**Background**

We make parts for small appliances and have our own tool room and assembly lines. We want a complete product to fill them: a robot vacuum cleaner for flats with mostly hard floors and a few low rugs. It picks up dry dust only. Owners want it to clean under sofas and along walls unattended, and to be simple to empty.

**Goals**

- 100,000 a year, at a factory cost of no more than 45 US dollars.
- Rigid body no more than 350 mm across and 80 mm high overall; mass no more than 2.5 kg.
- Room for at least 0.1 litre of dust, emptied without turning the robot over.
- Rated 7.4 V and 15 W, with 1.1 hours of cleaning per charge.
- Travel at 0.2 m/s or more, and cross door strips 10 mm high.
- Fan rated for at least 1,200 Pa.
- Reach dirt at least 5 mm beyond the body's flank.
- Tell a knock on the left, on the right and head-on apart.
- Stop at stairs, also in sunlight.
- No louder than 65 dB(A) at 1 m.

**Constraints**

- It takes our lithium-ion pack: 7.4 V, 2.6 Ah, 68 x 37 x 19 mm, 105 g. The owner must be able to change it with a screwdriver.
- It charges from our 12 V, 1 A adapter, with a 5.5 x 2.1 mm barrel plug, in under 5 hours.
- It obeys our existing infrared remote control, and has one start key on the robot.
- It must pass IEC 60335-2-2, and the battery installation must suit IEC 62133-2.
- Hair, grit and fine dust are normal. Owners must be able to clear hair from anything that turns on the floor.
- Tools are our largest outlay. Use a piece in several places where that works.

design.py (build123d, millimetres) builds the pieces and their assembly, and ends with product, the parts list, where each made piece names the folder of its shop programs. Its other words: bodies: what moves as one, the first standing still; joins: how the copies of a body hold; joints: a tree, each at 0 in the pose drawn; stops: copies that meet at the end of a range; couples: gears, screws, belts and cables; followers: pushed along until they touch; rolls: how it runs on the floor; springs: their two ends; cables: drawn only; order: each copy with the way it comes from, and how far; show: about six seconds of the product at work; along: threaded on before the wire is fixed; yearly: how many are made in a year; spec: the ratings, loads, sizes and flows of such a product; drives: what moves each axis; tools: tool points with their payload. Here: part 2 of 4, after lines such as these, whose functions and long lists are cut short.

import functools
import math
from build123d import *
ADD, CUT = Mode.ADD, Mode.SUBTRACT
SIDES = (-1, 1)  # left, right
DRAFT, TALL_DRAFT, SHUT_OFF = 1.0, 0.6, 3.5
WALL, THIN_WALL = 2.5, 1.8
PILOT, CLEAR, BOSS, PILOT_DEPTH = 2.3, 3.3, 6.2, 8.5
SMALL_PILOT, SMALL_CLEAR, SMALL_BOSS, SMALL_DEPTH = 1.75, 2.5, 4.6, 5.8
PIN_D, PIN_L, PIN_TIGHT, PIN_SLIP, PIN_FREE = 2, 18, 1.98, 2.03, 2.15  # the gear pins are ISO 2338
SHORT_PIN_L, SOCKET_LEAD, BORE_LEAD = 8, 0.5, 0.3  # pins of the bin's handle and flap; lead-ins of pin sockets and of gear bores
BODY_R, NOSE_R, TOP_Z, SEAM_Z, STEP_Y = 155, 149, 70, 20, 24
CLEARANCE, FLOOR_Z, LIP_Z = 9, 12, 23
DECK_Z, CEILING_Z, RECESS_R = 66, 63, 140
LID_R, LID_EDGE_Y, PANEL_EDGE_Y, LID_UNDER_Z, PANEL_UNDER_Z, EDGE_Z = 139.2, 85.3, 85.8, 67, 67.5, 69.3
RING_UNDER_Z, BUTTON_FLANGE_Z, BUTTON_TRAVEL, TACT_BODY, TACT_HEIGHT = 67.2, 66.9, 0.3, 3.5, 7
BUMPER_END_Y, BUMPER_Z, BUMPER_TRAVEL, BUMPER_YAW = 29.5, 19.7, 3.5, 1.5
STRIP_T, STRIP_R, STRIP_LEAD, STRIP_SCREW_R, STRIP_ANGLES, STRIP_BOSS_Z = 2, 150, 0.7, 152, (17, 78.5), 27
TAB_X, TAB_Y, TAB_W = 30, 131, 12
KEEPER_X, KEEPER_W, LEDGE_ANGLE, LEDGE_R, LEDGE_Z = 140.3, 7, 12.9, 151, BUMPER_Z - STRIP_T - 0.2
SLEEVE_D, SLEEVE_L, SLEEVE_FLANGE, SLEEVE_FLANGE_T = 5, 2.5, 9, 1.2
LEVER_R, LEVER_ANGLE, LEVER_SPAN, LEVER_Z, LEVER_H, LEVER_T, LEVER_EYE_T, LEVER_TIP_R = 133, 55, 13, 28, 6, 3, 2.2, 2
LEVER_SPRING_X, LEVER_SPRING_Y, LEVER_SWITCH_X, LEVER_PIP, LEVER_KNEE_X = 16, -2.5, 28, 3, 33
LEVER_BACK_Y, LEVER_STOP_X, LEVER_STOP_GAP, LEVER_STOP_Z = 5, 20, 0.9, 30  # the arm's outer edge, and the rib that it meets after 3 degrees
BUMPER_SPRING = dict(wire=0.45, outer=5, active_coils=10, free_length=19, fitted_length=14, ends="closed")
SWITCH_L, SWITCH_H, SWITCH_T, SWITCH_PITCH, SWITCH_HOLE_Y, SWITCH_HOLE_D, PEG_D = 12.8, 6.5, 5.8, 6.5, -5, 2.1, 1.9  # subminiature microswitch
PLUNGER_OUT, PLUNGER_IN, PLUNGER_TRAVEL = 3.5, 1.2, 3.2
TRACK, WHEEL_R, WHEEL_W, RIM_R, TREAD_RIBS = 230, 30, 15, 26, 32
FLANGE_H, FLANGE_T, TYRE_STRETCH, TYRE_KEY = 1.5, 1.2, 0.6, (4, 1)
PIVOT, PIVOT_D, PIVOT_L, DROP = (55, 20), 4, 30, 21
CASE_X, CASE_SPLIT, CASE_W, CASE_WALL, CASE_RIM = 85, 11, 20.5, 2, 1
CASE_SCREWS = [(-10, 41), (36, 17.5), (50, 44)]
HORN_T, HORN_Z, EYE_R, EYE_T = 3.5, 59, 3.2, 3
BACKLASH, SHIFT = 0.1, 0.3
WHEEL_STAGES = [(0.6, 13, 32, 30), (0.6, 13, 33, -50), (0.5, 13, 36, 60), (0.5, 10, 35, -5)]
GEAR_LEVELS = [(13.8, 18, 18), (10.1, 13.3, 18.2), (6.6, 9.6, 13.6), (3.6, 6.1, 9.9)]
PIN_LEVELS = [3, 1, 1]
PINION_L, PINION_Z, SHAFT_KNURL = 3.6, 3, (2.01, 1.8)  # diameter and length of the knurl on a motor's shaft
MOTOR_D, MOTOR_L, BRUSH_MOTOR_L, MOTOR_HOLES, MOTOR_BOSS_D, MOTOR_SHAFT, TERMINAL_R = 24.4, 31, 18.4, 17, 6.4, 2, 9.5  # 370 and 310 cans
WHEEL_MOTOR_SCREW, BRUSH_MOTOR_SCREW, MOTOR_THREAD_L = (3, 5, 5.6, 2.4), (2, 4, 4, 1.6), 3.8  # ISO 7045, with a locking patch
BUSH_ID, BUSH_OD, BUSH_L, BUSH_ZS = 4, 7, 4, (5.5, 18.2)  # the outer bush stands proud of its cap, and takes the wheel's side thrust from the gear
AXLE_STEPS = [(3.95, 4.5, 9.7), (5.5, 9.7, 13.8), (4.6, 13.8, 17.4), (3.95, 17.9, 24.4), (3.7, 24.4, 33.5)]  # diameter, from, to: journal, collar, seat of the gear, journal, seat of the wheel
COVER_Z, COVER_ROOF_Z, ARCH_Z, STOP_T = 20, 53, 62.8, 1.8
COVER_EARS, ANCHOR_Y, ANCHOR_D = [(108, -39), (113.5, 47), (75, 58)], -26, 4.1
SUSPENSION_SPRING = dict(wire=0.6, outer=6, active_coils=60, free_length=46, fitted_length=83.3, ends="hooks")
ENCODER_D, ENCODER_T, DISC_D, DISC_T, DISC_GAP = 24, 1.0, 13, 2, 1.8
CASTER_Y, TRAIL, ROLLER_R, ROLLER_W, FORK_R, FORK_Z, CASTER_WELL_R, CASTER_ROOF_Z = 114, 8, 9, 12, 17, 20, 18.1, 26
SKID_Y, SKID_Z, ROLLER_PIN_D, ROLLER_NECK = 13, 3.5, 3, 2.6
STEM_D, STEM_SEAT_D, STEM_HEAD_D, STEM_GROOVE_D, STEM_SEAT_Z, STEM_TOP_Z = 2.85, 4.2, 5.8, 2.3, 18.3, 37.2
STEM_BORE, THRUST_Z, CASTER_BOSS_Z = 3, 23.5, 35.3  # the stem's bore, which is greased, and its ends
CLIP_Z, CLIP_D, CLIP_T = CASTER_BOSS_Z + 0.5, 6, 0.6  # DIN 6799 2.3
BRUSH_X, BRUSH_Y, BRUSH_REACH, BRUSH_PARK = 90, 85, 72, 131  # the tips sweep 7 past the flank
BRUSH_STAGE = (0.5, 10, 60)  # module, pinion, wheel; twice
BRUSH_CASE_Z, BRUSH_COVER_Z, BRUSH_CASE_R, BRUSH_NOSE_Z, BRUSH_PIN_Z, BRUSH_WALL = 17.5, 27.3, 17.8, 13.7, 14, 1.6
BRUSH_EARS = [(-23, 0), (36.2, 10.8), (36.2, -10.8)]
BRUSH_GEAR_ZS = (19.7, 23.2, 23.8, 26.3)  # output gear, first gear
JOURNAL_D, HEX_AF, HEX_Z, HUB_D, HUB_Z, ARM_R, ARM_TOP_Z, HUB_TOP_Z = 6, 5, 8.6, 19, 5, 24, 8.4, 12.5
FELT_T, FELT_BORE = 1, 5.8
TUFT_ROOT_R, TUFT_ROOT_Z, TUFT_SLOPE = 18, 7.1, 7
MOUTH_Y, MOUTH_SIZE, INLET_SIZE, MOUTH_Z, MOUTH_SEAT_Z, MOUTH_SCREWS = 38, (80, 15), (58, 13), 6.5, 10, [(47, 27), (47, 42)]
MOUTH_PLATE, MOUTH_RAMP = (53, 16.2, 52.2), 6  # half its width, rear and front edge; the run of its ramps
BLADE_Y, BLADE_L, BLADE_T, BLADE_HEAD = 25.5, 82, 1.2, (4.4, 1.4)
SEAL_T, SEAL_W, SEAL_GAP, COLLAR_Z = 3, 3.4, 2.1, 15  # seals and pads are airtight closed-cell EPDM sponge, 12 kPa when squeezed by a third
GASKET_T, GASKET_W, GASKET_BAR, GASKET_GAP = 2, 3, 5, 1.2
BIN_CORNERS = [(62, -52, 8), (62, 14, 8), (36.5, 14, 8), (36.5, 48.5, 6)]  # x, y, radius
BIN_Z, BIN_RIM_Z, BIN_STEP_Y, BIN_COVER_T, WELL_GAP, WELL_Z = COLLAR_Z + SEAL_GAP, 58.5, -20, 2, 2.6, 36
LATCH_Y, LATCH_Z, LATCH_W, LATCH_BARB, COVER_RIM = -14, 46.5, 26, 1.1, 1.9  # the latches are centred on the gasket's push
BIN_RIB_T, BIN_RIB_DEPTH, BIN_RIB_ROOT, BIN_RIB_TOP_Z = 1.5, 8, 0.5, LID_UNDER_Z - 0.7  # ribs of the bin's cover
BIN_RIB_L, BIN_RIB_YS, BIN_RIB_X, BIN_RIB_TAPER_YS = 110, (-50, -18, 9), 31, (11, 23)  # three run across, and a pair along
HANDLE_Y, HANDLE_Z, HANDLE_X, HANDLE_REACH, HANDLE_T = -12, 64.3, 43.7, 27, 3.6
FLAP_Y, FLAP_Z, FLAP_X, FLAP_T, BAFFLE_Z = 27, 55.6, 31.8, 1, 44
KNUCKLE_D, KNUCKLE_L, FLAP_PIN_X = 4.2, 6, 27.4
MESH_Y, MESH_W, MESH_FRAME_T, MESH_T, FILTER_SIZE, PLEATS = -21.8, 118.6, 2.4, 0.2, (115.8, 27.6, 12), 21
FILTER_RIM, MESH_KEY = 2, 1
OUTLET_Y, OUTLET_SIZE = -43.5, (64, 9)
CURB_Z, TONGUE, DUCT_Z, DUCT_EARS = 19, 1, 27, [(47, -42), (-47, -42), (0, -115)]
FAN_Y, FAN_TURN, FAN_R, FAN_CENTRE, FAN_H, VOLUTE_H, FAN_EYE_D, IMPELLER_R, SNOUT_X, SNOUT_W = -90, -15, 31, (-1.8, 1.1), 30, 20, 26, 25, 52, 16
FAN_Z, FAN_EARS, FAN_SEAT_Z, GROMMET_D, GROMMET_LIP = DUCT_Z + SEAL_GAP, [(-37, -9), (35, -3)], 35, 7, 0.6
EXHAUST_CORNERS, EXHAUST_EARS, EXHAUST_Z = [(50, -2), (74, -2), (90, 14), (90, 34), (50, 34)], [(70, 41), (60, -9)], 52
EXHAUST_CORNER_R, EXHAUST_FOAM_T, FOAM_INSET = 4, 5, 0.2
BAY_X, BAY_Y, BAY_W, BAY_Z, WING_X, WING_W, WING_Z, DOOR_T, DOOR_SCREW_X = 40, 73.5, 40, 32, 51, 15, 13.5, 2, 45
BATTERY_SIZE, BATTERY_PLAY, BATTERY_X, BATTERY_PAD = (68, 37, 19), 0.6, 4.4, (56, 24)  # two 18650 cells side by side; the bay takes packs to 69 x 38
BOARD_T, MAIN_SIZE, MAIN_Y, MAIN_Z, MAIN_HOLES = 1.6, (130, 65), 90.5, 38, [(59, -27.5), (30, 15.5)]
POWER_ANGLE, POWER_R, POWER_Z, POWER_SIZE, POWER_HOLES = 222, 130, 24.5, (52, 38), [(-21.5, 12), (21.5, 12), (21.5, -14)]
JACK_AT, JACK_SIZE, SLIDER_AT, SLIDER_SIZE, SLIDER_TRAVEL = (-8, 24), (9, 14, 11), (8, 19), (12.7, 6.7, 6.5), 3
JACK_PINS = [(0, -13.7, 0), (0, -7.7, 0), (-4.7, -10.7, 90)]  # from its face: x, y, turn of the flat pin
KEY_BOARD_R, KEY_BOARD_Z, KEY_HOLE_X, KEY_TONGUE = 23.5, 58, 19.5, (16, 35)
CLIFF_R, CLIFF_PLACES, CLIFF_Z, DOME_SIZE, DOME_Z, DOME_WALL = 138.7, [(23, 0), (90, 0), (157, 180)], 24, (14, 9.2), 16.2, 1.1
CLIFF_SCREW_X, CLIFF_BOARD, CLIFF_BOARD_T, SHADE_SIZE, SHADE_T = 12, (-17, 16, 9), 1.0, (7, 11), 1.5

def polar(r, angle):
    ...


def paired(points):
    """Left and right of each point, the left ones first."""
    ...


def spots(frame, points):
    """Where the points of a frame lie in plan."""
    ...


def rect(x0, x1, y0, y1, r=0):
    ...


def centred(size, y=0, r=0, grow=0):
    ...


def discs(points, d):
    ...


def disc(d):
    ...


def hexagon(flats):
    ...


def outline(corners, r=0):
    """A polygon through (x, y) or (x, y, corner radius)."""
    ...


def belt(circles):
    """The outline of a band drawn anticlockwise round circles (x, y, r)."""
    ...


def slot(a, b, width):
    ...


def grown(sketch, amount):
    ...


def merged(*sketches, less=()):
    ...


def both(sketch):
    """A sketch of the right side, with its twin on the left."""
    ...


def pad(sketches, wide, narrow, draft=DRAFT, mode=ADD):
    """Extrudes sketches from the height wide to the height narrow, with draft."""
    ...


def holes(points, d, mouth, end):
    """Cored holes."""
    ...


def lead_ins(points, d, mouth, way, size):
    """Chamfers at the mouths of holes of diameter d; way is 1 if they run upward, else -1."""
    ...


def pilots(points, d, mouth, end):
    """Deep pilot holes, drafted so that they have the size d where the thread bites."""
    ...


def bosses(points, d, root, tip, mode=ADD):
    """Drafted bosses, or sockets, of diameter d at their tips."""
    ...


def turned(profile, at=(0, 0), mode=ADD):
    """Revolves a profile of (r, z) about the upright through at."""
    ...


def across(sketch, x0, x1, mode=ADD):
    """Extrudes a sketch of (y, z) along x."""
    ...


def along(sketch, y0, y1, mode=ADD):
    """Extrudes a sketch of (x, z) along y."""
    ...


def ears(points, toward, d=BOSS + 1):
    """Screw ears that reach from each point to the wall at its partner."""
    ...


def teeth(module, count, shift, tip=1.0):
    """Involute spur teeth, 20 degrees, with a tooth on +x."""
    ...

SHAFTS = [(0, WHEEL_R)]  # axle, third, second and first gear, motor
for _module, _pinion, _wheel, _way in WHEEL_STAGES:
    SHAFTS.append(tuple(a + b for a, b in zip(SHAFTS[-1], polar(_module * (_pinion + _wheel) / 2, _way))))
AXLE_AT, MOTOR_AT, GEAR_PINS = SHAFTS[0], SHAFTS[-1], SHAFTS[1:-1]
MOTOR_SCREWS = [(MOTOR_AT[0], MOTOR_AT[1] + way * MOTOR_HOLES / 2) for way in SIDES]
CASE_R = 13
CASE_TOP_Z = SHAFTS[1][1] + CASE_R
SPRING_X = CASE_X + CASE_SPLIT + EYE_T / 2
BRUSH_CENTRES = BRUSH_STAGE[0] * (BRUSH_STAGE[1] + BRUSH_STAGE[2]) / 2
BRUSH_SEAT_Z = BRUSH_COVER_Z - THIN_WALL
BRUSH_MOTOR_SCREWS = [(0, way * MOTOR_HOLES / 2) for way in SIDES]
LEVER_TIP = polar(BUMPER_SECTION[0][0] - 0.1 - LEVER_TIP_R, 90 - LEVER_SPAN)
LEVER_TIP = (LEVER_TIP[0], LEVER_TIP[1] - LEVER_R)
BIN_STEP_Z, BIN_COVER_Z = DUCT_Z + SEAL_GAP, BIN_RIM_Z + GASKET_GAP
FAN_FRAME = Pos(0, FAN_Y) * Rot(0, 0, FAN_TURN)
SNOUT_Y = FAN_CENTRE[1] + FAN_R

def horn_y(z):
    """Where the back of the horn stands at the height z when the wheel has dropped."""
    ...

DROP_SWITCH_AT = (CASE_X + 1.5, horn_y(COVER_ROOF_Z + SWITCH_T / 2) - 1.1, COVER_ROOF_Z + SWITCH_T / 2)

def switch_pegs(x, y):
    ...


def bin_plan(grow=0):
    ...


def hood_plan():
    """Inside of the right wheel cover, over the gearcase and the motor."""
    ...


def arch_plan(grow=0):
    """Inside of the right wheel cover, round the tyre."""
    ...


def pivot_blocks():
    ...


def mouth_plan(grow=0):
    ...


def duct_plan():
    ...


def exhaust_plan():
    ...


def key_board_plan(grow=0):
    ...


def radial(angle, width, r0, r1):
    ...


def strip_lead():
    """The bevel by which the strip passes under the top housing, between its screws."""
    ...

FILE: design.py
def make_bumper_strip():
    """Screwed under the bumper. Slotted tabs guide it; a keeper at each end runs between the chassis and the top housing."""
    under = BUMPER_Z - STRIP_T
    with BuildPart() as p:
        turned([(STRIP_R + 0.1, under), (BODY_R - 0.8, under), (BODY_R - 0.1, BUMPER_Z), (STRIP_R, BUMPER_Z)])
        pad(both(rect(KEEPER_X, STRIP_R - 1, BUMPER_END_Y - 1, BUMPER_END_Y + KEEPER_W, 0.8)), BUMPER_Z, under)
        split(bisect_by=Plane.XZ.offset(-BUMPER_END_Y), keep=Keep.BOTTOM)
        add(strip_lead(), mode=CUT)
        pad(both(outline([(TAB_X - TAB_W / 2, 150), (TAB_X - TAB_W / 2, TAB_Y - 5.5, 5), (TAB_X + TAB_W / 2, TAB_Y - 5.5, 5), (TAB_X + TAB_W / 2, 147.5)])), BUMPER_Z, under)
        pad(both(slot((TAB_X, TAB_Y + 0.15), (TAB_X, TAB_Y + BUMPER_TRAVEL + 0.3), SLEEVE_D + 0.3)), BUMPER_Z, under, 0, CUT)
        pad(rect(-5, 5, STRIP_R - 1, BODY_R + 1), BUMPER_Z, BUMPER_Z - 0.5, 0, CUT)  # room for the bumper's gate and its own
        holes(paired([polar(STRIP_SCREW_R, STRIP_ANGLES[1])]), SMALL_CLEAR, BUMPER_Z, under)
        pad(both(Rot(0, 0, STRIP_ANGLES[0]) * slot((STRIP_R - 2, 0), (STRIP_SCREW_R, 0), SMALL_CLEAR - 0.1)), BUMPER_Z, under, 0, CUT)  # open slots take up the arc's spread
    return p.part


def make_sleeve():
    """A flanged spacer under a screw: guide of the bumper, pivot of its arms, core of the fan's mounts."""
    top = SLEEVE_L + SLEEVE_FLANGE_T
    with BuildPart() as p:
        turned([(1.55, 0), (SLEEVE_D / 2, 0), (SLEEVE_D / 2, SLEEVE_L), (SLEEVE_FLANGE / 2, SLEEVE_L), (SLEEVE_FLANGE / 2 - 0.1, top), (1.55, top)])
    return p.part


def make_bumper_arm():
    """Pushes the bumper out and presses its switch; alike from both sides."""
    knee = (LEVER_KNEE_X, 0)
    bar = merged(slot((7, 0), knee, LEVER_T), belt([(*knee, LEVER_T / 2 + 0.2), (*LEVER_TIP, LEVER_TIP_R)]), slot((LEVER_SWITCH_X, 0), (LEVER_SWITCH_X, 1.2 - LEVER_PIP), 2.4),
                 rect(LEVER_SPRING_X - 3, LEVER_SPRING_X + 3, LEVER_SPRING_Y, 0))
    with BuildPart() as p:
        for way in SIDES:
            pad(bar, 0, way * LEVER_H / 2, 0)
        pad(belt([(0, 0, LEVER_BACK_Y), (LEVER_SWITCH_X, LEVER_BACK_Y - 2, 2)]), -LEVER_EYE_T / 2, LEVER_EYE_T / 2, 0)
        along(discs([(LEVER_SPRING_X, 0)], 3.4), 0, LEVER_SPRING_Y - 2.5)
        holes([(0, 0)], SLEEVE_D + 0.2, LEVER_H / 2, -LEVER_H / 2)
    return p.part


def coil(spring, loop=0):
    with BuildPart() as p:
        pad(merged(disc(spring["outer"]), less=[disc(spring["outer"] - 2 * spring["wire"])]), loop, spring["fitted_length"] - loop, 0)
    return p.part


def make_bumper_spring():
    return coil(BUMPER_SPRING)


# ---------------------------------------------------------------- wheel modules

@functools.cache
def case_plan(grow=0):
    rear, low, front = [(*s, 4.2) for s in CASE_SCREWS]
    circles = [(*AXLE_AT, CASE_R), (*SHAFTS[2], 12.2), low, (*PIVOT, 5), front, (*MOTOR_AT, 13.8), (*SHAFTS[1], CASE_R), rear]
    return belt([(x, y, r + grow) for x, y, r in circles])


def horn_plan():
    return slot((PIVOT[0], 38), (PIVOT[0], HORN_Z + 0.8), HORN_T)


def handed(part, side):
    """The right-hand piece, or its mirror image."""
    with BuildPart() as p:
        add(part if side > 0 else part.mirror(Plane.YZ))
    return p.part


def bush_seat(mouth, end):
    """A tight seat with a lead-in."""
    holes([AXLE_AT], BUSH_OD - 0.08, mouth, end)
    pad(discs([AXLE_AT], BUSH_OD + 0.5), mouth, mouth + math.copysign(1.2, end - mouth), 15, CUT)


def horn_notch():
    """Room for the loop of the spring."""
    with BuildPart() as p:
        pad(rect(PIVOT[0] - HORN_T, PIVOT[0] + HORN_T, HORN_Z - 1.4, HORN_Z + 5), CASE_SPLIT, CASE_SPLIT - 2.2, SHUT_OFF)
    return p.part


def gearcase(side):
    """The inboard half, which carries the motor; its horn is the lower stop and trips the drop switch."""
    with BuildPart() as p:
        pad([case_plan(), horn_plan()], CASE_SPLIT, 0, TALL_DRAFT)
        add(horn_notch(), mode=CUT)
        pad(case_plan(-CASE_RIM - 0.06), CASE_SPLIT, CASE_SPLIT + 1, 0)
        pad(case_plan(-CASE_WALL), CASE_SPLIT + 1, THIN_WALL, TALL_DRAFT, CUT)
        bosses(CASE_SCREWS, 6.4, THIN_WALL, CASE_SPLIT)
        bosses([PIVOT], 8, THIN_WALL, CASE_SPLIT)
        bosses([AXLE_AT], BUSH_OD + 3.4, THIN_WALL, BUSH_ZS[0] + BUSH_L)
        bush_seat(BUSH_ZS[0] + BUSH_L, BUSH_ZS[0])
        pad(discs([AXLE_AT], BUSH_ID + 1), BUSH_ZS[0], THIN_WALL, mode=CUT)
        for at, level, pin in zip(GEAR_PINS, GEAR_LEVELS[1:], PIN_LEVELS):
            bosses([at], 4.2, THIN_WALL, level[0] - 0.15)
            bosses([at], PIN_SLIP, level[0], pin, CUT)
            lead_ins([at], PIN_SLIP, level[0] - 0.15, -1, SOCKET_LEAD)
        pilots(CASE_SCREWS, SMALL_PILOT, CASE_SPLIT, THIN_WALL)
        holes([PIVOT], PIVOT_D - 0.04, CASE_SPLIT + 1, 0)
        pad(discs([PIVOT], PIVOT_D + 0.4), CASE_SPLIT + 1, 4, TALL_DRAFT, CUT)
        holes([MOTOR_AT], MOTOR_BOSS_D + 0.1, THIN_WALL, 0)
        holes(MOTOR_SCREWS, WHEEL_MOTOR_SCREW[0] + 0.3, THIN_WALL, 0)
    return handed(p.part, side)


def gearcase_cap(side):
    """The outboard half, with the eye for the spring."""
    floor, seat = CASE_W - THIN_WALL, CASE_SPLIT + 1.6
    with BuildPart() as p:
        pad(case_plan(), CASE_SPLIT, CASE_W, TALL_DRAFT)
        pad(merged(rect(PIVOT[0] - HORN_T / 2, PIVOT[0] + EYE_R - 0.2, 34, HORN_Z, 1), discs([(PIVOT[0], HORN_Z)], 2 * EYE_R)), CASE_SPLIT, CASE_SPLIT + EYE_T, 0)
        pad(case_plan(-CASE_WALL), CASE_SPLIT, floor, TALL_DRAFT, CUT)
        bosses(CASE_SCREWS, 6.4, floor, CASE_SPLIT)
        bosses([PIVOT], 8, floor, CASE_SPLIT)
        pad(merged(case_plan(-CASE_RIM), less=[case_plan(-CASE_WALL - 0.15)]), CASE_SPLIT, CASE_SPLIT + 1.1, 0, CUT)  # takes the lip
        bosses([AXLE_AT], BUSH_OD + 3.4, CASE_W, BUSH_ZS[1] + BUSH_L + 1)
        bosses(GEAR_PINS[:1], 4.4, CASE_W, PIN_LEVELS[0] + PIN_L + 1.2)
        bush_seat(floor, BUSH_ZS[1] + BUSH_L)
        holes([AXLE_AT], BUSH_ID + 0.6, floor, CASE_W + 5)
        for at, level, pin in zip(GEAR_PINS, GEAR_LEVELS[1:], PIN_LEVELS):
            bosses([at], 4.2, floor, level[2] + 0.2)
            bosses([at], PIN_SLIP, level[2], pin + PIN_L + 0.2, CUT)
            lead_ins([at], PIN_SLIP, level[2] + 0.2, 1, SOCKET_LEAD)
        pad(discs(CASE_SCREWS, 4.8), CASE_W, seat, TALL_DRAFT, CUT)
        holes(CASE_SCREWS, SMALL_CLEAR, seat, CASE_SPLIT)
        pad(slot(*[(PIVOT[0] + way * 0.2, PIVOT[1]) for way in SIDES], PIVOT_D + 0.1), CASE_SPLIT, CASE_W, 0, CUT)
        pad(discs([PIVOT], PIVOT_D + 0.8), CASE_SPLIT, CASE_W - 3, TALL_DRAFT, CUT)
        holes([(PIVOT[0], HORN_Z)], 2, CASE_SPLIT, CASE_W)
    return handed(p.part, side)


def make_left_gearcase():
    return gearcase(-1)


def make_right_gearcase():
    return gearcase(1)


def make_left_gearcase_cap():
    return gearcase_cap(-1)


def make_right_gearcase_cap():
    return gearcase_cap(1)


def compound_gear(wheel, pinion, face, height):
    """A wheel (module, teeth) with a pinion on top, running on a 2 mm pin."""
    with BuildPart() as p:
        pad(teeth(*wheel, -SHIFT), 0, face, 0)
        pad(teeth(*pinion, SHIFT, 0.85), face, height, 0)
        holes([(0, 0)], PIN_D + 0.1, 0, height)
        for mouth, way in ((0, 1), (height, -1)):
            lead_ins([(0, 0)], PIN_D + 0.1, mouth, way, BORE_LEAD)
    return p.part


def wheel_gear(k):
    low, mid, top = GEAR_LEVELS[k]
    return compound_gear(WHEEL_STAGES[k][0:3:2], WHEEL_STAGES[k - 1][:2], mid - low, top - low)


def make_first_gear():
    return wheel_gear(3)


def make_second_gear():
    return wheel_gear(2)


def make_third_gear():
    return wheel_gear(1)


def make_axle_gear():
    """Pressed on up to the axle's collar."""
    face = GEAR_LEVELS[0][1] - GEAR_LEVELS[0][0]
    with BuildPart() as p:
        pad(teeth(*WHEEL_STAGES[0][0:3:2], -SHIFT), 0, face, 0)
        turned([(4.4, 0), (4.5, face - 2), (6.9, face - 2), (7, 0)], mode=CUT)
        holes([(0, 0)], AXLE_STEPS[2][0] - 0.09, 0, face)
    return p.part


def make_motor_pinion():
    """Pressed on, chamfer first, until the flat ram meets the end of the shaft; the encoder disc likewise."""
    with BuildPart() as p:
        pad(teeth(*WHEEL_STAGES[3][:2], SHIFT), 0, PINION_L, 0)
        holes([(0, 0)], MOTOR_SHAFT, 0, PINION_L)
        lead_ins([(0, 0)], MOTOR_SHAFT, PINION_L, -1, BORE_LEAD)
    return p.part


def axle_profile():
    """Knurled where the gear and the wheel are pressed on; a cone leads the gear onto its seat."""
    points = [(d / 2, z) for d, *ends in AXLE_STEPS for z in ends]
    (r0, z0), (r1, z1) = points[0], points[-1]
    return [(0, z0), (r0 - 0.3, z0), (r0, z0 + 0.3), *points[1:-1], (r1, z1 - 0.4), (r1 - 0.3, z1), (0, z1)]


def make_axle():
    with BuildPart() as p:
        turned(axle_profile())
    return p.part


def tyre_keys(grow):
    return [radial(a, TYRE_KEY[0] + grow, RIM_R - 1.5, RIM_R + TYRE_KEY[1] + grow) for a in (90, 270)]


def make_wheel_hub():
    """The tyre lies in a channel between two flanges."""
    seat = (TRACK - WHEEL_W) / 2 - CASE_X
    d, start, end = AXLE_STEPS[-1][0] - 0.05, AXLE_STEPS[-1][1] - seat, AXLE_STEPS[-1][2] - seat + 0.5
    web, flange = WHEEL_W - 3, RIM_R + FLANGE_H
    channel = [(flange, 0), (flange - 0.05, FLANGE_T - 0.2), (RIM_R, FLANGE_T), (RIM_R, WHEEL_W - FLANGE_T), (flange - 0.05, WHEEL_W - FLANGE_T + 0.2), (flange - 0.3, WHEEL_W)]
    with BuildPart() as p:
        turned([(0, end), (d / 2, end), (d / 2, start + 0.3), (d / 2 + 0.3, start), (4, start), (4.15, web), (RIM_R - 2.2, web), (RIM_R - 1.9, 0), *channel,
                (RIM_R - 2, WHEEL_W), (RIM_R - 3, web + 2), (0, web + 2)])
        pad([radial(a, 1.4, 3.5, RIM_R - 1.5) for a in range(0, 360, 60)], web, 4.5)
        pad(tyre_keys(0), FLANGE_T / 2, WHEEL_W - FLANGE_T / 2, 0)
    return p.part


def make_tyre():
    """Stretched over a flange into the channel of the hub, whose keys drive it."""
    bore, outboard = RIM_R - TYRE_STRETCH, WHEEL_W - FLANGE_T
    with BuildPart() as p:
        turned([(bore, FLANGE_T), (WHEEL_R, FLANGE_T, 0.8), (WHEEL_R, outboard, 0.8), (bore, outboard)])
        pad(tyre_keys(0.1), 0, WHEEL_W, 0, CUT)
        pad([radial((k + 0.5) * 360 / TREAD_RIBS, 2, WHEEL_R - 1.3, WHEEL_R + 1) for k in range(TREAD_RIBS)], 0, WHEEL_W, 0, CUT)
    return p.part


def arch(grow):
    with BuildPart() as p:
        pad(arch_plan(grow), COVER_Z, ARCH_Z - THIN_WALL + grow, TALL_DRAFT)
        fillet(p.edges().group_by(Axis.Z)[-1].filter_by(Axis.X), 24 + grow)
    return p.part


def cover_room():
    with BuildPart() as p:
        pad(hood_plan(), COVER_Z, COVER_ROOF_Z - THIN_WALL, TALL_DRAFT)
        add(arch(0))
        # the motor passes the inboard wall
        across(outline([(19.6, COVER_Z), (51.5, COVER_Z), (49.9, 49.2, 8), (21.5, 49.2, 8)]), 65, 70)
    return p.part


def wheel_cover(side):
    with BuildPart() as p:
        pad(grown(hood_plan(), THIN_WALL), COVER_Z, COVER_ROOF_Z, TALL_DRAFT)
        add(arch(THIN_WALL))
        pad(ears(COVER_EARS, [(108, -33), (108, 47), (75, 52)]), COVER_Z, COVER_Z + 2)
        pad(pivot_blocks(), COVER_Z, COVER_Z + 3, 0)
        add(cover_room(), mode=CUT)
        across(discs([PIVOT], PIVOT_D + 0.15), CASE_X - 8, CASE_X + CASE_W + 7, CUT)
        # the upper stop spans both walls of the gearcase; webs beside the spring carry its load on to the top housing
        stop = lambda x0, x1: rect(x0, x1, SHAFTS[1][0] - STOP_T / 2, SHAFTS[1][0] + STOP_T / 2)
        pad(stop(CASE_X - 1.7, CASE_X + CASE_W), COVER_ROOF_Z - THIN_WALL, CASE_TOP_Z)
        for x0, x1, top in ((CASE_X - 2, CASE_X + CASE_W, COVER_ROOF_Z + 1.2), (CASE_X - 2, SPRING_X - 4, ARCH_Z), (SPRING_X + 4, CASE_X + CASE_W, HORN_Z + 2)):
            pad(stop(x0, x1), COVER_ROOF_Z, top, TALL_DRAFT)
        pad(rect(CASE_X - 0.6, SPRING_X + 2.2, horn_y(COVER_ROOF_Z), PIVOT[0] + EYE_R + 0.8), COVER_ROOF_Z, COVER_ROOF_Z - THIN_WALL, 0, CUT)
        bosses([(SPRING_X, ANCHOR_Y)], ANCHOR_D, COVER_ROOF_Z, CEILING_Z - 0.4)  # the spring's post; the top housing keeps the loop on it
        pad(rect(SPRING_X - 0.9, SPRING_X + 0.9, ANCHOR_Y - 6, ANCHOR_Y), COVER_ROOF_Z, HORN_Z - 0.4)
        pad(discs(switch_pegs(*DROP_SWITCH_AT[:2]), PEG_D), COVER_ROOF_Z, COVER_ROOF_Z + 5, 0)
        holes(COVER_EARS, CLEAR, COVER_Z, COVER_Z + 2)
    return handed(p.part, side)


def make_left_wheel_cover():
    return wheel_cover(-1)


def make_right_wheel_cover():
    return wheel_cover(1)


def make_suspension_spring():
    """One loop passes through the eye of the horn, the other round the post."""
    wire, outer, length = (SUSPENSION_SPRING[size] for size in ("wire", "outer", "fitted_length"))
    r = (outer - wire) / 2
    band = lambda grow: slot((0, r), (0, length - r), 2 * r + grow)
    with BuildPart() as p:
        add(coil(SUSPENSION_SPRING, 2 * r - wire / 2))
        along(merged(band(wire - 0.1) & rect(-outer, outer, 0, length), less=[band(0.1 - wire)]), -wire / 2, wire / 2)
    return p.part


# ---------------------------------------------------------------- caster

def make_caster_fork():
    """Its cheeks run ahead of the roller as skids, which lift it onto a threshold. The roller's pin snaps into them from below, and is pulled out to clear hair."""
    inner, hub = ROLLER_W / 2 + 0.3, THRUST_Z - 0.3
    jaw = [(2, SKID_Z - 0.1), (ROLLER_NECK / 2, ROLLER_R - 2), (ROLLER_NECK / 2, ROLLER_R), (0.7, ROLLER_R), (0.6, ROLLER_R + 7)]
    mouth = outline([(y - TRAIL, z) for y, z in jaw + [(-y, z) for y, z in reversed(jaw)]])
    with BuildPart() as p:
        pad(both(rect(inner, inner + 2.8, -TRAIL - 6, SKID_Y)), FORK_Z, SKID_Z, TALL_DRAFT)
        across(outline([(-TRAIL - 5.4, FORK_Z), (-TRAIL - 4, SKID_Z, 1.5), (3, SKID_Z, 6), (SKID_Y + 1, CLEARANCE + 1.5), (SKID_Y + 1, FORK_Z)]), -FORK_R, FORK_R, Mode.INTERSECT)
        across(merged(mouth, discs([(-TRAIL, ROLLER_R)], ROLLER_PIN_D - 0.08)), -FORK_R, FORK_R, CUT)
        turned([(0, STEM_SEAT_Z), (3.6, STEM_SEAT_Z), (4.4, FORK_Z), (FORK_R, FORK_Z), (FORK_R, FORK_Z + 1.6), (FORK_R - 0.4, FORK_Z + 2.2), (4.6, FORK_Z + 2.2), (4.4, hub), (0, hub)])
        holes([(0, 0)], STEM_SEAT_D - 0.09, STEM_SEAT_Z, hub)
        lead_ins([(0, 0)], STEM_SEAT_D - 0.09, STEM_SEAT_Z, 1, BORE_LEAD)
    return p.part


def make_caster_roller():
    half, bore = ROLLER_W / 2, ROLLER_PIN_D / 2 + 0.08
    side = [(ROLLER_R - 0.25, half - 1.5), (ROLLER_R - 1.2, half - 0.3), (6.4, half - 0.3), (6.2, 1.1), (3.6, 1.1), (3.4, half), (bore, half)]
    with BuildPart() as p:
        turned([(ROLLER_R, 0), *side, *[(r, -z) for r, z in reversed(side)]])
    return p.part


def stem_profile():
    """Knurled under its head, where the fork is pressed on; its narrow shoulder carries the robot's nose."""
    head, seat, journal = STEM_HEAD_D / 2, STEM_SEAT_D / 2, STEM_D / 2
    return [(0, STEM_SEAT_Z - 1.1), (head - 0.4, STEM_SEAT_Z - 1.1), (head, STEM_SEAT_Z - 0.7), (head, STEM_SEAT_Z), (seat, STEM_SEAT_Z), (seat, THRUST_Z),
            (journal, THRUST_Z), (journal, STEM_TOP_Z - 0.3), (journal - 0.3, STEM_TOP_Z), (0, STEM_TOP_Z)]


def make_caster_stem():
    with BuildPart() as p:
        turned(stem_profile())
        pad(merged(disc(6), less=[disc(STEM_GROOVE_D)]), CLIP_Z, CLIP_Z + CLIP_T + 0.05, 0, CUT)
    return p.part


# ---------------------------------------------------------------- side brushes

def brush_plan(grow=0):
    return slot((0, 0), (BRUSH_CENTRES, 0), 2 * (BRUSH_CASE_R + grow))


def brush_flange():
    return merged(brush_plan(), *ears(BRUSH_EARS, [(-10, 0), (BRUSH_CENTRES + 9, 5), (BRUSH_CENTRES + 9, -5)]))


def make_brush_gearcase():
    floor, pin = BRUSH_CASE_Z + THIN_WALL, [(BRUSH_CENTRES, 0)]
    with BuildPart() as p:
        pad(brush_plan(), BRUSH_SEAT_Z, BRUSH_CASE_Z)
        pad(brush_flange(), BRUSH_SEAT_Z, BRUSH_COVER_Z, 0)
        pad(brush_plan(-BRUSH_WALL), BRUSH_COVER_Z, floor, mode=CUT)
        bosses([(0, 0)], JOURNAL_D + 4, BRUSH_CASE_Z, BRUSH_NOSE_Z)
        bosses(pin, 4.6, BRUSH_CASE_Z, BRUSH_PIN_Z - 1.2)
        pad([disc(JOURNAL_D + 3), discs(pin, 4)], floor, BRUSH_GEAR_ZS[0] - 0.05)
        pad(disc(JOURNAL_D + 0.24), BRUSH_NOSE_Z, BRUSH_GEAR_ZS[0], TALL_DRAFT, CUT)
        bosses(pin, PIN_SLIP, BRUSH_GEAR_ZS[0], BRUSH_PIN_Z, CUT)
        lead_ins(pin, PIN_SLIP, BRUSH_GEAR_ZS[0] - 0.05, -1, BORE_LEAD)
        lead_ins([(0, 0)], JOURNAL_D + 0.1, BRUSH_GEAR_ZS[0] - 0.05, -1, BORE_LEAD)
        holes(BRUSH_EARS, CLEAR, BRUSH_SEAT_Z, BRUSH_COVER_Z)
    return p.part


def make_brush_gear_cover():
    top, pin = BRUSH_COVER_Z + THIN_WALL, [(BRUSH_CENTRES, 0)]
    with BuildPart() as p:
        pad(brush_flange(), BRUSH_COVER_Z, top, 0)
        pad(merged(brush_plan(-BRUSH_WALL - 0.1), less=[brush_plan(-BRUSH_WALL - 1.2)]), BRUSH_COVER_Z, BRUSH_COVER_Z - 0.6, 0)  # spigot
        bosses(pin, 4.6, top, BRUSH_PIN_Z + PIN_L + 1.4)
        bosses(pin, 4.6, BRUSH_COVER_Z, BRUSH_GEAR_ZS[3] + 0.2)
        holes(pin, PIN_SLIP, BRUSH_GEAR_ZS[3], BRUSH_PIN_Z + PIN_L + 0.2)
        lead_ins(pin, PIN_SLIP, BRUSH_GEAR_ZS[3] + 0.2, 1, SOCKET_LEAD)
        holes([(0, 0)], MOTOR_BOSS_D + 0.1, BRUSH_COVER_Z, top)
        holes(BRUSH_MOTOR_SCREWS, BRUSH_MOTOR_SCREW[0] + 0.3, BRUSH_COVER_Z, top)
        holes(BRUSH_EARS, CLEAR, BRUSH_COVER_Z, top)
    return p.part


def make_brush_first_gear():
    module, pinion, wheel = BRUSH_STAGE
    return compound_gear((module, wheel), (module, pinion), BRUSH_GEAR_ZS[3] - BRUSH_GEAR_ZS[2], BRUSH_GEAR_ZS[3] - BRUSH_GEAR_ZS[0])


def make_brush_output_gear():
    low, top = BRUSH_GEAR_ZS[:2]
    shoulder = HUB_TOP_Z + 0.1
    with BuildPart() as p:
        pad(teeth(*BRUSH_STAGE[0:3:2], -SHIFT), low, top, 0)
        turned([(4.6, low), (4.7, top - 1.8), (12.3, top - 1.8), (12.4, low)], mode=CUT)
        pad(disc(JOURNAL_D), low, shoulder, 0)
        pad(hexagon(HEX_AF), shoulder, HEX_Z, TALL_DRAFT)
        pad(disc(2.6), top, HEX_Z + SMALL_DEPTH + 1.8, mode=CUT)
        holes([(0, 0)], SMALL_PILOT, HEX_Z, HEX_Z + SMALL_DEPTH + 0.2)
    return p.part


def make_tuft():
    """Nylon bristles, fanned out from their root along +x."""
    length, root = (BRUSH_REACH - TUFT_ROOT_R) / math.cos(math.radians(TUFT_SLOPE)), ARM_R - TUFT_ROOT_R + 1
    strands = [Pos(root - 0.5, 0.13 * a) * radial(a, 0.5, 0, length - root) for a in range(-9, 10, 3)]
    with BuildPart() as p:
        pad(merged(rect(0, root + 1, -1.7, 1.7), *strands), -0.4, 0.4, 0)
    return p.part


TUFT_PLACES = [Rot(0, 0, a) * Pos(TUFT_ROOT_R, 0, TUFT_ROOT_Z) * Rot(0, TUFT_SLOPE, 0) for a in (0, 180)]


def make_brush_hub():
    """Moulded over its two tufts; a 5 mm hexagon drives it."""
    top, r, seat = HUB_TOP_Z, HUB_D / 2, HEX_Z - 1.3
    with BuildPart() as p:
        turned([(0, seat), (2.3, seat), (2.4, HUB_Z), (r, HUB_Z), (r - 0.2, top), (r - 1.8, top), (r - 1.9, ARM_TOP_Z), (5.2, ARM_TOP_Z), (5.1, top), (0, top)])
        pad([Rot(0, 0, a) * outline([(r - 1.5, -3.8), (ARM_R, -2.9), (ARM_R, 2.9), (r - 1.5, 3.8)]) for a in (0, 180)], HUB_Z, ARM_TOP_Z, 3)
        pad(hexagon(HEX_AF + 0.08), top, HEX_Z, TALL_DRAFT, CUT)
        holes([(0, 0)], SMALL_CLEAR, seat, HEX_Z)
        add([place * make_tuft() for place in TUFT_PLACES], mode=CUT)
    return p.part


def sheet_part(plan, thick):
    with BuildPart() as p:
        pad(plan, 0, thick, 0)
    return p.part


def make_felt_washer():
    """Hugs the journal to keep hair out, and has end play under the gearcase."""
    return sheet_part(merged(disc(JOURNAL_D + 6.4), less=[disc(FELT_BORE)]), FELT_T)


# ---------------------------------------------------------------- air path

def make_suction_mouth():
    """Sunk into the belly, so that its ramps start flush and ride over a door strip both ways."""
    (x, rear, front), land = MOUTH_PLATE, CLEARANCE
    with BuildPart() as p:
        pad(mouth_plan(), MOUTH_SEAT_Z, land, 0)
        loft([Pos(0, 0, land) * mouth_plan().face(), Pos(0, 0, MOUTH_Z) * rect(2 - x, x - 2, rear + MOUTH_RAMP, front - MOUTH_RAMP, 3).face()], ruled=True)
        loft([Pos(0, 0, MOUTH_Z) * centred(MOUTH_SIZE, MOUTH_Y, 3).face(), Pos(0, 0, land) * centred(INLET_SIZE, MOUTH_Y, 2, 0.1).face()], ruled=True, mode=CUT)
        pad(centred(INLET_SIZE, MOUTH_Y, 2, 0.1), land, MOUTH_SEAT_Z, mode=CUT)
        pad(both(rect(12, 13.6, MOUTH_Y - 8.2, MOUTH_Y + 8.2)), MOUTH_SEAT_Z, MOUTH_Z + 0.5)  # bars that keep socks out
        pad(centred((BLADE_L, BLADE_HEAD[0]), BLADE_Y, 0, 0.1), MOUTH_SEAT_Z, BLADE_NECK_Z, 0, CUT)
        pad(centred((BLADE_L, BLADE_T), BLADE_Y, 0, 0.1), MOUTH_SEAT_Z, MOUTH_Z, 0, CUT)
        holes(paired(MOUTH_SCREWS), 4.6, MOUTH_Z, MOUTH_Z + 1.9)
        holes(paired(MOUTH_SCREWS), SMALL_CLEAR, MOUTH_Z, MOUTH_SEAT_Z)
    return p.part


BLADE_NECK_Z = MOUTH_SEAT_Z - BLADE_HEAD[1]
BLADE_SIDE = [(BLADE_T / 2 - 0.1, 0.6), (BLADE_T / 2, BLADE_NECK_Z), (BLADE_HEAD[0] / 2, BLADE_NECK_Z), (BLADE_HEAD[0] / 2, MOUTH_SEAT_Z)]

BLADE_SECTION = BLADE_SIDE + [(-y, z) for y, z in reversed(BLADE_SIDE)]


def make_blade():
    """Trails behind the mouth; its head is trapped against the chassis."""
    with BuildPart() as p:
        across(outline(BLADE_SECTION), -BLADE_L / 2, BLADE_L / 2)
    return p.part


def port_seal(size):
    return sheet_part(merged(centred(size, 0, 2 + SEAL_W, SEAL_W), less=[centred(size, 0, 2)]), SEAL_T)


def make_inlet_seal():
    return port_seal(INLET_SIZE)


def make_outlet_seal():
    return port_seal(OUTLET_SIZE)


def make_fan_seal():
    return sheet_part(merged(disc(FAN_EYE_D + 2 * SEAL_W), less=[disc(FAN_EYE_D)]), SEAL_T)


def bin_form(inset):
    """The bin's outside, or with inset its room: the floor steps up over the fan duct."""
    with BuildPart() as p:
        pad(bin_plan(-inset), BIN_RIM_Z, BIN_Z + inset)
        pad(rect(-80, 80, -80, BIN_STEP_Y + inset), BIN_Z, BIN_STEP_Z + inset, mode=CUT)
    return p.part


FILTER_Y = MESH_Y - MESH_FRAME_T - MESH_T
BIN_X = BIN_CORNERS[0][0]


def barb_ramps():
    """The tops of the barbs slope, to lead the cover's straps over them."""
    with BuildPart() as p:
        pad(both(rect(BIN_X + 0.05, BIN_X + 8, LATCH_Y - LATCH_W / 2 - 2, LATCH_Y + LATCH_W / 2 + 2)), BIN_RIM_Z, BIN_RIM_Z - 4, 15)
    return p.part


def make_dust_bin():
    shelf, floor, nose = BIN_STEP_Z + THIN_WALL, BIN_Z + THIN_WALL, BIN_CORNERS[2][0]
    with BuildPart() as p:
        add(bin_form(0))
        add(bin_form(THIN_WALL), mode=CUT)
        pad(rect(-nose + 1.3, nose - 1.3, FLAP_Y + FLAP_T / 2 - 0.25, FLAP_Y + 2.4), floor, BAFFLE_Z, TALL_DRAFT)  # keeps the dust from falling back
        pad(both(rect(FLAP_X - 0.1, nose - 1, FLAP_Y - 3, FLAP_Y + 3)), floor, BIN_RIM_Z, TALL_DRAFT)
        across(discs([(FLAP_Y, FLAP_Z)], PIN_FREE), -nose, nose, CUT)
        guides = ((MESH_W / 2, MESH_Y + 1.2), (FILTER_SIZE[0] / 2, FILTER_Y - FILTER_SIZE[2] - 1.2))
        pad([s for x, y in guides for s in both(rect(x - 2.5, BIN_X - 1.2, y - 1.1, y + 1.1))], shelf, BIN_RIM_Z, TALL_DRAFT)
        pad(both(rect(BIN_X - 1, BIN_X + LATCH_BARB, LATCH_Y - LATCH_W / 2, LATCH_Y + LATCH_W / 2)), BIN_RIM_Z, LATCH_Z, TALL_DRAFT)
        add(barb_ramps(), mode=CUT)
        pad(centred(INLET_SIZE, MOUTH_Y, 2), BIN_Z, floor, 0, CUT)
        pad(centred(OUTLET_SIZE, OUTLET_Y, 2), BIN_STEP_Z, shelf, 0, CUT)
    return p.part


def latch_windows():
    with BuildPart() as p:
        pad(both(rect(BIN_X - 0.8, BIN_X + 4, LATCH_Y - LATCH_W / 2 - 1.4, LATCH_Y + LATCH_W / 2 + 1.4)), BIN_COVER_Z + BIN_COVER_T, LATCH_Z, SHUT_OFF)
    return p.part


def bin_rib_plans():
    """Ribs under the cover, between the filter and the flap, and on top of it, before and behind the handle."""
    rear, middle, front = (centred((BIN_RIB_L, BIN_RIB_T), y) for y in BIN_RIB_YS)
    pair = lambda y0, y1: both(rect(BIN_RIB_X - BIN_RIB_T / 2, BIN_RIB_X + BIN_RIB_T / 2, y0, y1))
    return [middle, front, *pair(BIN_RIB_YS[1], BIN_RIB_TAPER_YS[1] - 0.5)], [rear, *pair(HANDLE_Y + HANDLE_REACH + 1.5, BIN_CORNERS[3][1])]


def make_bin_cover():
    """Two straps snap over the barbs of the bin, and are pulled outward to open it. Ribs keep it flat on the gasket between them."""
    top, skirt, hook = BIN_COVER_Z + BIN_COVER_T, BIN_COVER_Z - 3, LATCH_Z - 3.5
    strap = [(BIN_X + 0.15, BIN_COVER_Z), (BIN_X + 0.3, hook + 2), (BIN_X + LATCH_BARB + 0.1, hook), (BIN_X + COVER_RIM - 0.15, hook), (BIN_X + COVER_RIM, BIN_COVER_Z)]
    below, above = bin_rib_plans()
    rib_z, (start, end) = BIN_COVER_Z - BIN_RIB_DEPTH, BIN_RIB_TAPER_YS
    with BuildPart() as p:
        pad(bin_plan(COVER_RIM), BIN_COVER_Z, top, 3)
        pad(bin_plan(COVER_RIM), BIN_COVER_Z, skirt)
        pad(bin_plan(0.15), BIN_COVER_Z, skirt, 0, CUT)
        pad(bin_plan(1.05), skirt, skirt + 1.7, 30, CUT)  # lead-in
        for ribs, root, tip in ((below, BIN_COVER_Z, rib_z), (above, top, BIN_RIB_TOP_Z)):
            pad(ribs, root, tip, TALL_DRAFT)
            fillet(p.edges(Select.LAST).filter_by_position(Axis.Z, root - 0.01, root + 0.01), BIN_RIB_ROOT)
        across(outline([(start, rib_z), (end, rib_z), (end, BIN_COVER_Z - 1)]), -FLAP_X - 1, FLAP_X + 1, CUT)  # the pair tapers off over the flap's swing
        for side in SIDES:
            along(outline([(side * x, z) for x, z in strap]), LATCH_Y - LATCH_W / 2 - 4, LATCH_Y + LATCH_W / 2 + 4)
        add(latch_windows(), mode=CUT)
        pad(both(rect(HANDLE_X + 0.25, HANDLE_X + 3.3, HANDLE_Y - 3.5, HANDLE_Y + 3.5)), top, LID_UNDER_Z - 0.1)  # lugs, on which the shut lid bears
        across(discs([(HANDLE_Y, HANDLE_Z)], PIN_FREE), -HANDLE_X - 4, HANDLE_X + 4, CUT)
        pad(discs(paired([(25, HANDLE_Y + way * (HANDLE_REACH - 2.5)) for way in SIDES]), 3), top, HANDLE_Z - HANDLE_T / 2)
    return p.part


def gasket_corners():
    """Outside of the gasket, and its windows before and behind the filter."""
    (x, rear, r), (_, shoulder, _), (neck, _, waist_r), (_, nose, nose_r) = BIN_CORNERS
    w, bar = GASKET_W, MESH_Y - 0.5
    whole = lambda right: right + [(-a, b, c) for a, b, c in reversed(right)]
    front = [(x - w, bar, 1), (x - w, shoulder - w, r - w), (neck - w, shoulder - w, waist_r + w), (neck - w, nose - w, nose_r - w)]
    return whole(BIN_CORNERS), whole(front), whole([(x - w, rear + w, r - w), (x - w, bar - GASKET_BAR, 1)])


def make_bin_gasket():
    """Seals the rim of the bin, and the tops of the mesh frame and the filter."""
    rim, *windows = map(outline, gasket_corners())
    return sheet_part(merged(rim, less=windows), GASKET_T)


def make_filter_pad():
    """Seals an end of the filter against the wall of the bin."""
    return sheet_part(centred(FILTER_SIZE[1:]), SEAL_T)


def make_bin_handle():
    bail = merged(outline([(-HANDLE_X, 2), (-HANDLE_X, -HANDLE_REACH, 12), (HANDLE_X, -HANDLE_REACH, 12), (HANDLE_X, 2)]),
                  less=[rect(-HANDLE_X + 6, HANDLE_X - 6, -HANDLE_REACH + 5, 20, 7)])
    with BuildPart() as p:
        for way in SIDES:
            pad(bail, 0, way * HANDLE_T / 2, 3)
        for side in SIDES:
            across(disc(PIN_TIGHT), side * HANDLE_X, side * (HANDLE_X + 3.3 - SHORT_PIN_L), CUT)
    return p.part


def make_inlet_flap():
    """Hangs captive on two pins, which are pressed into its knuckles through the bin's walls; the air stream lifts it."""
    with BuildPart() as p:
        pad(rect(-FLAP_X, FLAP_X, BAFFLE_Z - FLAP_Z - 1.5, KNUCKLE_D / 2 + 0.1), -FLAP_T / 2, FLAP_T / 2, 0)
        for side in SIDES:
            across(disc(KNUCKLE_D), side * FLAP_X, side * (FLAP_X - KNUCKLE_L))
            across(disc(PIN_D - 0.08), side * FLAP_X, side * FLAP_PIN_X, CUT)
    return p.part


def make_mesh_frame():
    """Keys on its three bars enter the filter's frame, so that it comes out only with the filter."""
    width, height = MESH_W, FILTER_SIZE[1]
    pane = (width - 4) / 4
    with BuildPart() as p:
        pad(centred((width, height), 0, 1), 0, MESH_FRAME_T)
        pad([Pos((k - 1.5) * pane, 0) * centred((pane - 2.4, height - 5), 0, 2) for k in range(4)], MESH_FRAME_T, 0, mode=CUT)
        pad([Pos(k * pane, 0) * centred((1.6, height - 2 * FILTER_RIM - 0.2)) for k in (-1, 0, 1)], MESH_FRAME_T, MESH_FRAME_T + MESH_KEY, 3)
    return p.part


def hood(plan, top, ear_places, ear_roots):
    """A duct that stands open side down on its wall in the chassis."""
    with BuildPart() as p:
        pad(grown(plan, 2), CURB_Z, top)
        pad(ears(ear_places, ear_roots), CURB_Z, CURB_Z + 2)
        pad(plan, CURB_Z, top - 2, mode=CUT)
        pad(grown(plan, TONGUE + 0.05), CURB_Z, CURB_Z + TONGUE + 0.1, 0, CUT)
        holes(ear_places, CLEAR, CURB_Z, CURB_Z + 2)
    return p.part


def make_fan_duct():
    posts = spots(FAN_FRAME, FAN_EARS)
    with BuildPart() as p:
        add(hood(duct_plan(), DUCT_Z, DUCT_EARS, [(40, -42), (-40, -42), (0, -108)]))
        pad(rect(-41.5, 41.5, BIN_CORNERS[0][1] - 4, BIN_CORNERS[0][1] - 2.1), DUCT_Z, WELL_Z - 0.3)  # closes the bin well
        bosses(posts, BOSS + 1, DUCT_Z, FAN_SEAT_Z)
        holes(posts, PILOT, FAN_SEAT_Z, FAN_SEAT_Z - PILOT_DEPTH + 1)
        pad([centred(OUTLET_SIZE, OUTLET_Y, 2), discs([(0, FAN_Y)], FAN_EYE_D)], DUCT_Z - 2, DUCT_Z, 0, CUT)
    return p.part


def snout_notch():
    with BuildPart() as p:
        pad(rect(44, SNOUT_X + 3, SNOUT_Y - SNOUT_W - 2.1, SNOUT_Y + 2.1), CURB_Z, FAN_Z + VOLUTE_H + 0.2, SHUT_OFF)
    return p.part


def make_exhaust_duct():
    with BuildPart() as p:
        add(hood(exhaust_plan(), EXHAUST_Z, EXHAUST_EARS, [(70, 34), (60, -2)]))
        add(snout_notch(), mode=CUT)
    return p.part


def make_exhaust_foam():
    """Open-cell foam over the slots, to quieten the air."""
    return sheet_part(grown(exhaust_plan(), -FOAM_INSET), EXHAUST_FOAM_T)


# ---------------------------------------------------------------- battery door, sensor domes and boards

def make_battery_door():
    screws = paired([(DOOR_SCREW_X, 0)])
    with BuildPart() as p:
        pad(merged(centred((2 * BAY_X, BAY_W), 0, 2.7, -0.3), centred((2 * WING_X, WING_W), 0, 2.7, -0.3)), CLEARANCE, CLEARANCE + DOOR_T, 0)
        pad(discs(screws, 9.6), CLEARANCE + DOOR_T, WING_Z)
        pad(discs(screws, 6.2), CLEARANCE, WING_Z - 2, mode=CUT)
        holes(screws, CLEAR, WING_Z - 2, WING_Z)
    return p.part


def make_battery_pad():
    return sheet_part(centred(BATTERY_PAD, 0, 3), SEAL_T)


def dome_room():
    with BuildPart() as p:
        pad(centred(DOME_SIZE, 0, 0.5, -DOME_WALL), CLIFF_Z + DOME_WALL, DOME_Z + DOME_WALL)
        pad(centred((SHADE_T, SHADE_SIZE[0] - 0.4)), DOME_Z + DOME_WALL, DOME_Z, 0)  # a slot for the shade parts the window in two
    return p.part


def make_cliff_dome():
    with BuildPart() as p:
        pad(centred(DOME_SIZE, 0, 1.4), CLIFF_Z, DOME_Z)
        pad(rect(-DOME_SIZE[0] / 2 - 1.2, CLIFF_BOARD[1], -DOME_SIZE[1] / 2 - 0.2, DOME_SIZE[1] / 2 + 0.2, 1.4), CLIFF_Z, CLIFF_Z + DOME_WALL)
        add(dome_room(), mode=CUT)
        holes([(CLIFF_SCREW_X, 0)], SMALL_CLEAR, CLIFF_Z, CLIFF_Z + DOME_WALL)
    return p.part


def make_cliff_shade():
    """Shades the phototransistor from the emitter beside it, and from dust on the emitter's window."""
    return sheet_part(centred(SHADE_SIZE), SHADE_T)


# Each board: its outline, its holes as (x, y, d), its thickness
def main_board_plan():
    x, y = MAIN_SIZE[0] / 2, MAIN_SIZE[1] / 2
    return outline([(-x, -y), (x, -y), (x, y - 6), (x - 6, y), (6 - x, y), (-x, y - 6)], 2), [(*p, 3.2) for p in paired(MAIN_HOLES)], BOARD_T


def power_board_plan():
    return centred(POWER_SIZE, 0, 2), [(*p, 3.2) for p in POWER_HOLES], BOARD_T


def button_board_plan():
    return key_board_plan(), [(side * KEY_HOLE_X, 0, 2.4) for side in SIDES], BOARD_T


def encoder_board_plan():
    return disc(ENCODER_D), [(0, 0, 5.4)], ENCODER_T


def cliff_board_plan():
    return rect(*CLIFF_BOARD[:2], -CLIFF_BOARD[2] / 2, CLIFF_BOARD[2] / 2, 1), [(CLIFF_SCREW_X, 0, 2.4)], CLIFF_BOARD_T


def bare_board(plan, drills, thick):
    with BuildPart() as p:
        pad(plan, 0, thick, 0)
        for x, y, d in drills:
            holes([(x, y)], d, 0, thick)
    return p.part


TERMINAL_HOLE = 1.8


def make_main_board():
    return bare_board(*main_board_plan())


def make_power_board():
    with BuildPart() as p:
        add(bare_board(*power_board_plan()))
        pad([Pos(JACK_AT[0] + x, JACK_AT[1] + y) * Rot(0, 0, turn) * slot((-1, 0), (1, 0), 1) for x, y, turn in JACK_PINS], 0, BOARD_T, 0, CUT)
    return p.part


def make_button_board():
    return bare_board(*button_board_plan())


def make_encoder_board():
    plan, drills, thick = encoder_board_plan()
    return bare_board(plan, drills + [(side * TERMINAL_R, 0, TERMINAL_HOLE) for side in SIDES], thick)


def make_cliff_board():
    return bare_board(*cliff_board_plan())


# ---------------------------------------------------------------- bought parts

def make_screw(d, length, head, height, point=True):
    """A pan head with a cross recess."""
    tip = [(0.1 * d, -length), (d / 2, 0.8 * d - length)] if point else [(0.38 * d, -length), (d / 2, 0.12 * d - length)]
    with BuildPart() as p:
        turned([(0, -length), *tip, (d / 2, 0), (head / 2, 0), (head / 2, height / 2), (0.33 * head, height), (0, height)])
        pad([Rot(0, 0, a) * centred((head / 2, d / 5)) for a in (0, 90)], height, height / 2, 0, CUT)
    return p.part


def make_pin(d, length):
    with BuildPart() as p:
        turned([(0, 0), (0.4 * d, 0), (d / 2, d / 10), (d / 2, length - d / 10), (0.4 * d, length), (0, length)])
    return p.part


def make_ring(bore, d, length):
    return sheet_part(merged(disc(d), less=[disc(bore)]) if bore else disc(d), length)


def make_clip():
    return sheet_part(merged(disc(CLIP_D), less=[disc(STEM_GROOVE_D), outline([(-1, 0), (1, 0), (1, -1), (1.8, -3.5), (-1.8, -3.5), (-1, -1)])]), CLIP_T)


def make_motor(length, thread):
    """A can motor behind its face at z = 0, with two tapped holes and two terminals."""
    r = MOTOR_D / 2
    with BuildPart() as p:
        turned([(1.03, 1.2), (MOTOR_BOSS_D / 2, 1.2), (MOTOR_BOSS_D / 2, 0), (r, 0, 1), (r, -length), (2.5, -length), (2.5, -length - 0.9), (1.03, -length - 0.9),
                (1.03, 3 - length), (8.4, 3 - length), (8.4, -4), (1.03, -4)])
        holes([(0, way * MOTOR_HOLES / 2) for way in SIDES], thread, 0, -MOTOR_THREAD_L)
        pad([Pos(side * TERMINAL_R, 0) * centred((0.4, 1.6)) for side in SIDES], -length, -length - 2.5, 0)
    return p.part


def make_rotor(length, front, rear):
    r, knurl, root = MOTOR_SHAFT / 2, SHAFT_KNURL[0] / 2, front - SHAFT_KNURL[1] - 0.2
    with BuildPart() as p:
        turned([(0, front), (r - 0.2, front), (knurl, front - 0.2), (knurl, root), (r - 0.02, root), (r - 0.02, -4.1), (8, -4.1), (8, 3.1 - length), (r, 3.1 - length), (r, -length - rear), (0, -length - rear)])
    return p.part


def make_microswitch():
    """Lies flat about z = 0, its face on y = 0. Its tags, from -x: common, make, break."""
    with BuildPart() as p:
        pad(rect(-SWITCH_L / 2, SWITCH_L / 2, -SWITCH_H, 0), -SWITCH_T / 2, SWITCH_T / 2, 0)
        pad([rect(x - 0.45, x + 0.45, -SWITCH_H - 3, -SWITCH_H) for x in (-5, 0, 5)], -0.2, 0.2, 0)
        pad(rect(-0.7, 0.7, -PLUNGER_IN - PLUNGER_TRAVEL, 0), -1.3, 1.3, 0, CUT)
        holes(switch_pegs(0, 0), SWITCH_HOLE_D, -SWITCH_T / 2, SWITCH_T / 2)
    return p.part


def make_plunger():
    with BuildPart() as p:
        pad(outline([(-0.65, -PLUNGER_IN), (0.65, -PLUNGER_IN), (0.65, PLUNGER_OUT, 0.5), (-0.65, PLUNGER_OUT, 0.5)]), -1.25, 1.25, 0)
    return p.part


def make_tact_switch():
    with BuildPart() as p:
        pad(centred((6, 6)), 0, TACT_BODY, 0)
        holes([(0, 0)], 3.6, TACT_BODY, 1)
    return p.part


def make_tact_stem():
    with BuildPart() as p:
        pad(disc(3.5), 1 + BUTTON_TRAVEL, TACT_HEIGHT, 0)
    return p.part


def make_charging_socket():
    """For a 5.5 x 2.1 barrel plug; its face on y = 0."""
    with BuildPart() as p:
        pad(rect(-JACK_SIZE[0] / 2, JACK_SIZE[0] / 2, -JACK_SIZE[1], 0), 0, JACK_SIZE[2], 0)
        along(merged(discs([(0, 6.5)], 6.3), less=[discs([(0, 6.5)], 2)]), 0, -9.5, CUT)
    return p.part


def make_main_switch():
    with BuildPart() as p:
        pad(rect(-SLIDER_SIZE[0] / 2, SLIDER_SIZE[0] / 2, -SLIDER_SIZE[1], 0), 0, SLIDER_SIZE[2], 0)
        along(rect(-2 - SLIDER_TRAVEL / 2, 2 + SLIDER_TRAVEL / 2, 1.45, 5.05), 0, -4, CUT)
    return p.part


def make_main_switch_slider():
    with BuildPart() as p:
        along(rect(-2, 2, 1.5, 5), -4, 5.4)
    return p.part


def volute_plan(inset):
    return merged(discs([FAN_CENTRE], 2 * (FAN_R - inset)), rect(FAN_CENTRE[0], SNOUT_X + inset, SNOUT_Y - SNOUT_W + inset, SNOUT_Y - inset))


def make_fan():
    """A centrifugal blower, eye down, with its motor and driver under the cap."""
    ear = (FAN_SEAT_Z - FAN_Z + GROMMET_LIP, FAN_SEAT_Z - FAN_Z + SLEEVE_L - GROMMET_LIP)
    with BuildPart() as p:
        pad(volute_plan(0), 0, VOLUTE_H, 0)
        pad(ears(FAN_EARS, [(0.7 * x, 0.7 * y) for x, y in FAN_EARS], GROMMET_D + 4), *ear, 0)
        turned([(0, VOLUTE_H), (17, VOLUTE_H), (16, FAN_H, 1.5), (0, FAN_H)])
        pad(volute_plan(1.5), 1.5, VOLUTE_H - 1.5, 0, CUT)
        holes([(0, 0)], FAN_EYE_D, 0, 1.5)
        holes([(0, 0)], 3.06, VOLUTE_H - 1.5, FAN_H - 2)
        holes(FAN_EARS, GROMMET_D, *ear)
    return p.part


def make_impeller():
    with BuildPart() as p:
        turned([(0, 10), (3, 10), (8, 15.5), (IMPELLER_R, 16), (IMPELLER_R, 17.5), (1.5, 17.5), (1.5, FAN_H - 2.1), (0, FAN_H - 2.1)])
        turned([(FAN_EYE_D / 2, 2), (FAN_EYE_D / 2 + 1, 2), (IMPELLER_R, 6), (IMPELLER_R, 7), (FAN_EYE_D / 2, 3.2)])
        pad([Rot(0, 0, a) * slot((14, 0), polar(IMPELLER_R - 1, 38), 1) for a in range(0, 360, 40)], 6.2, 16.2, 0)
    return p.part
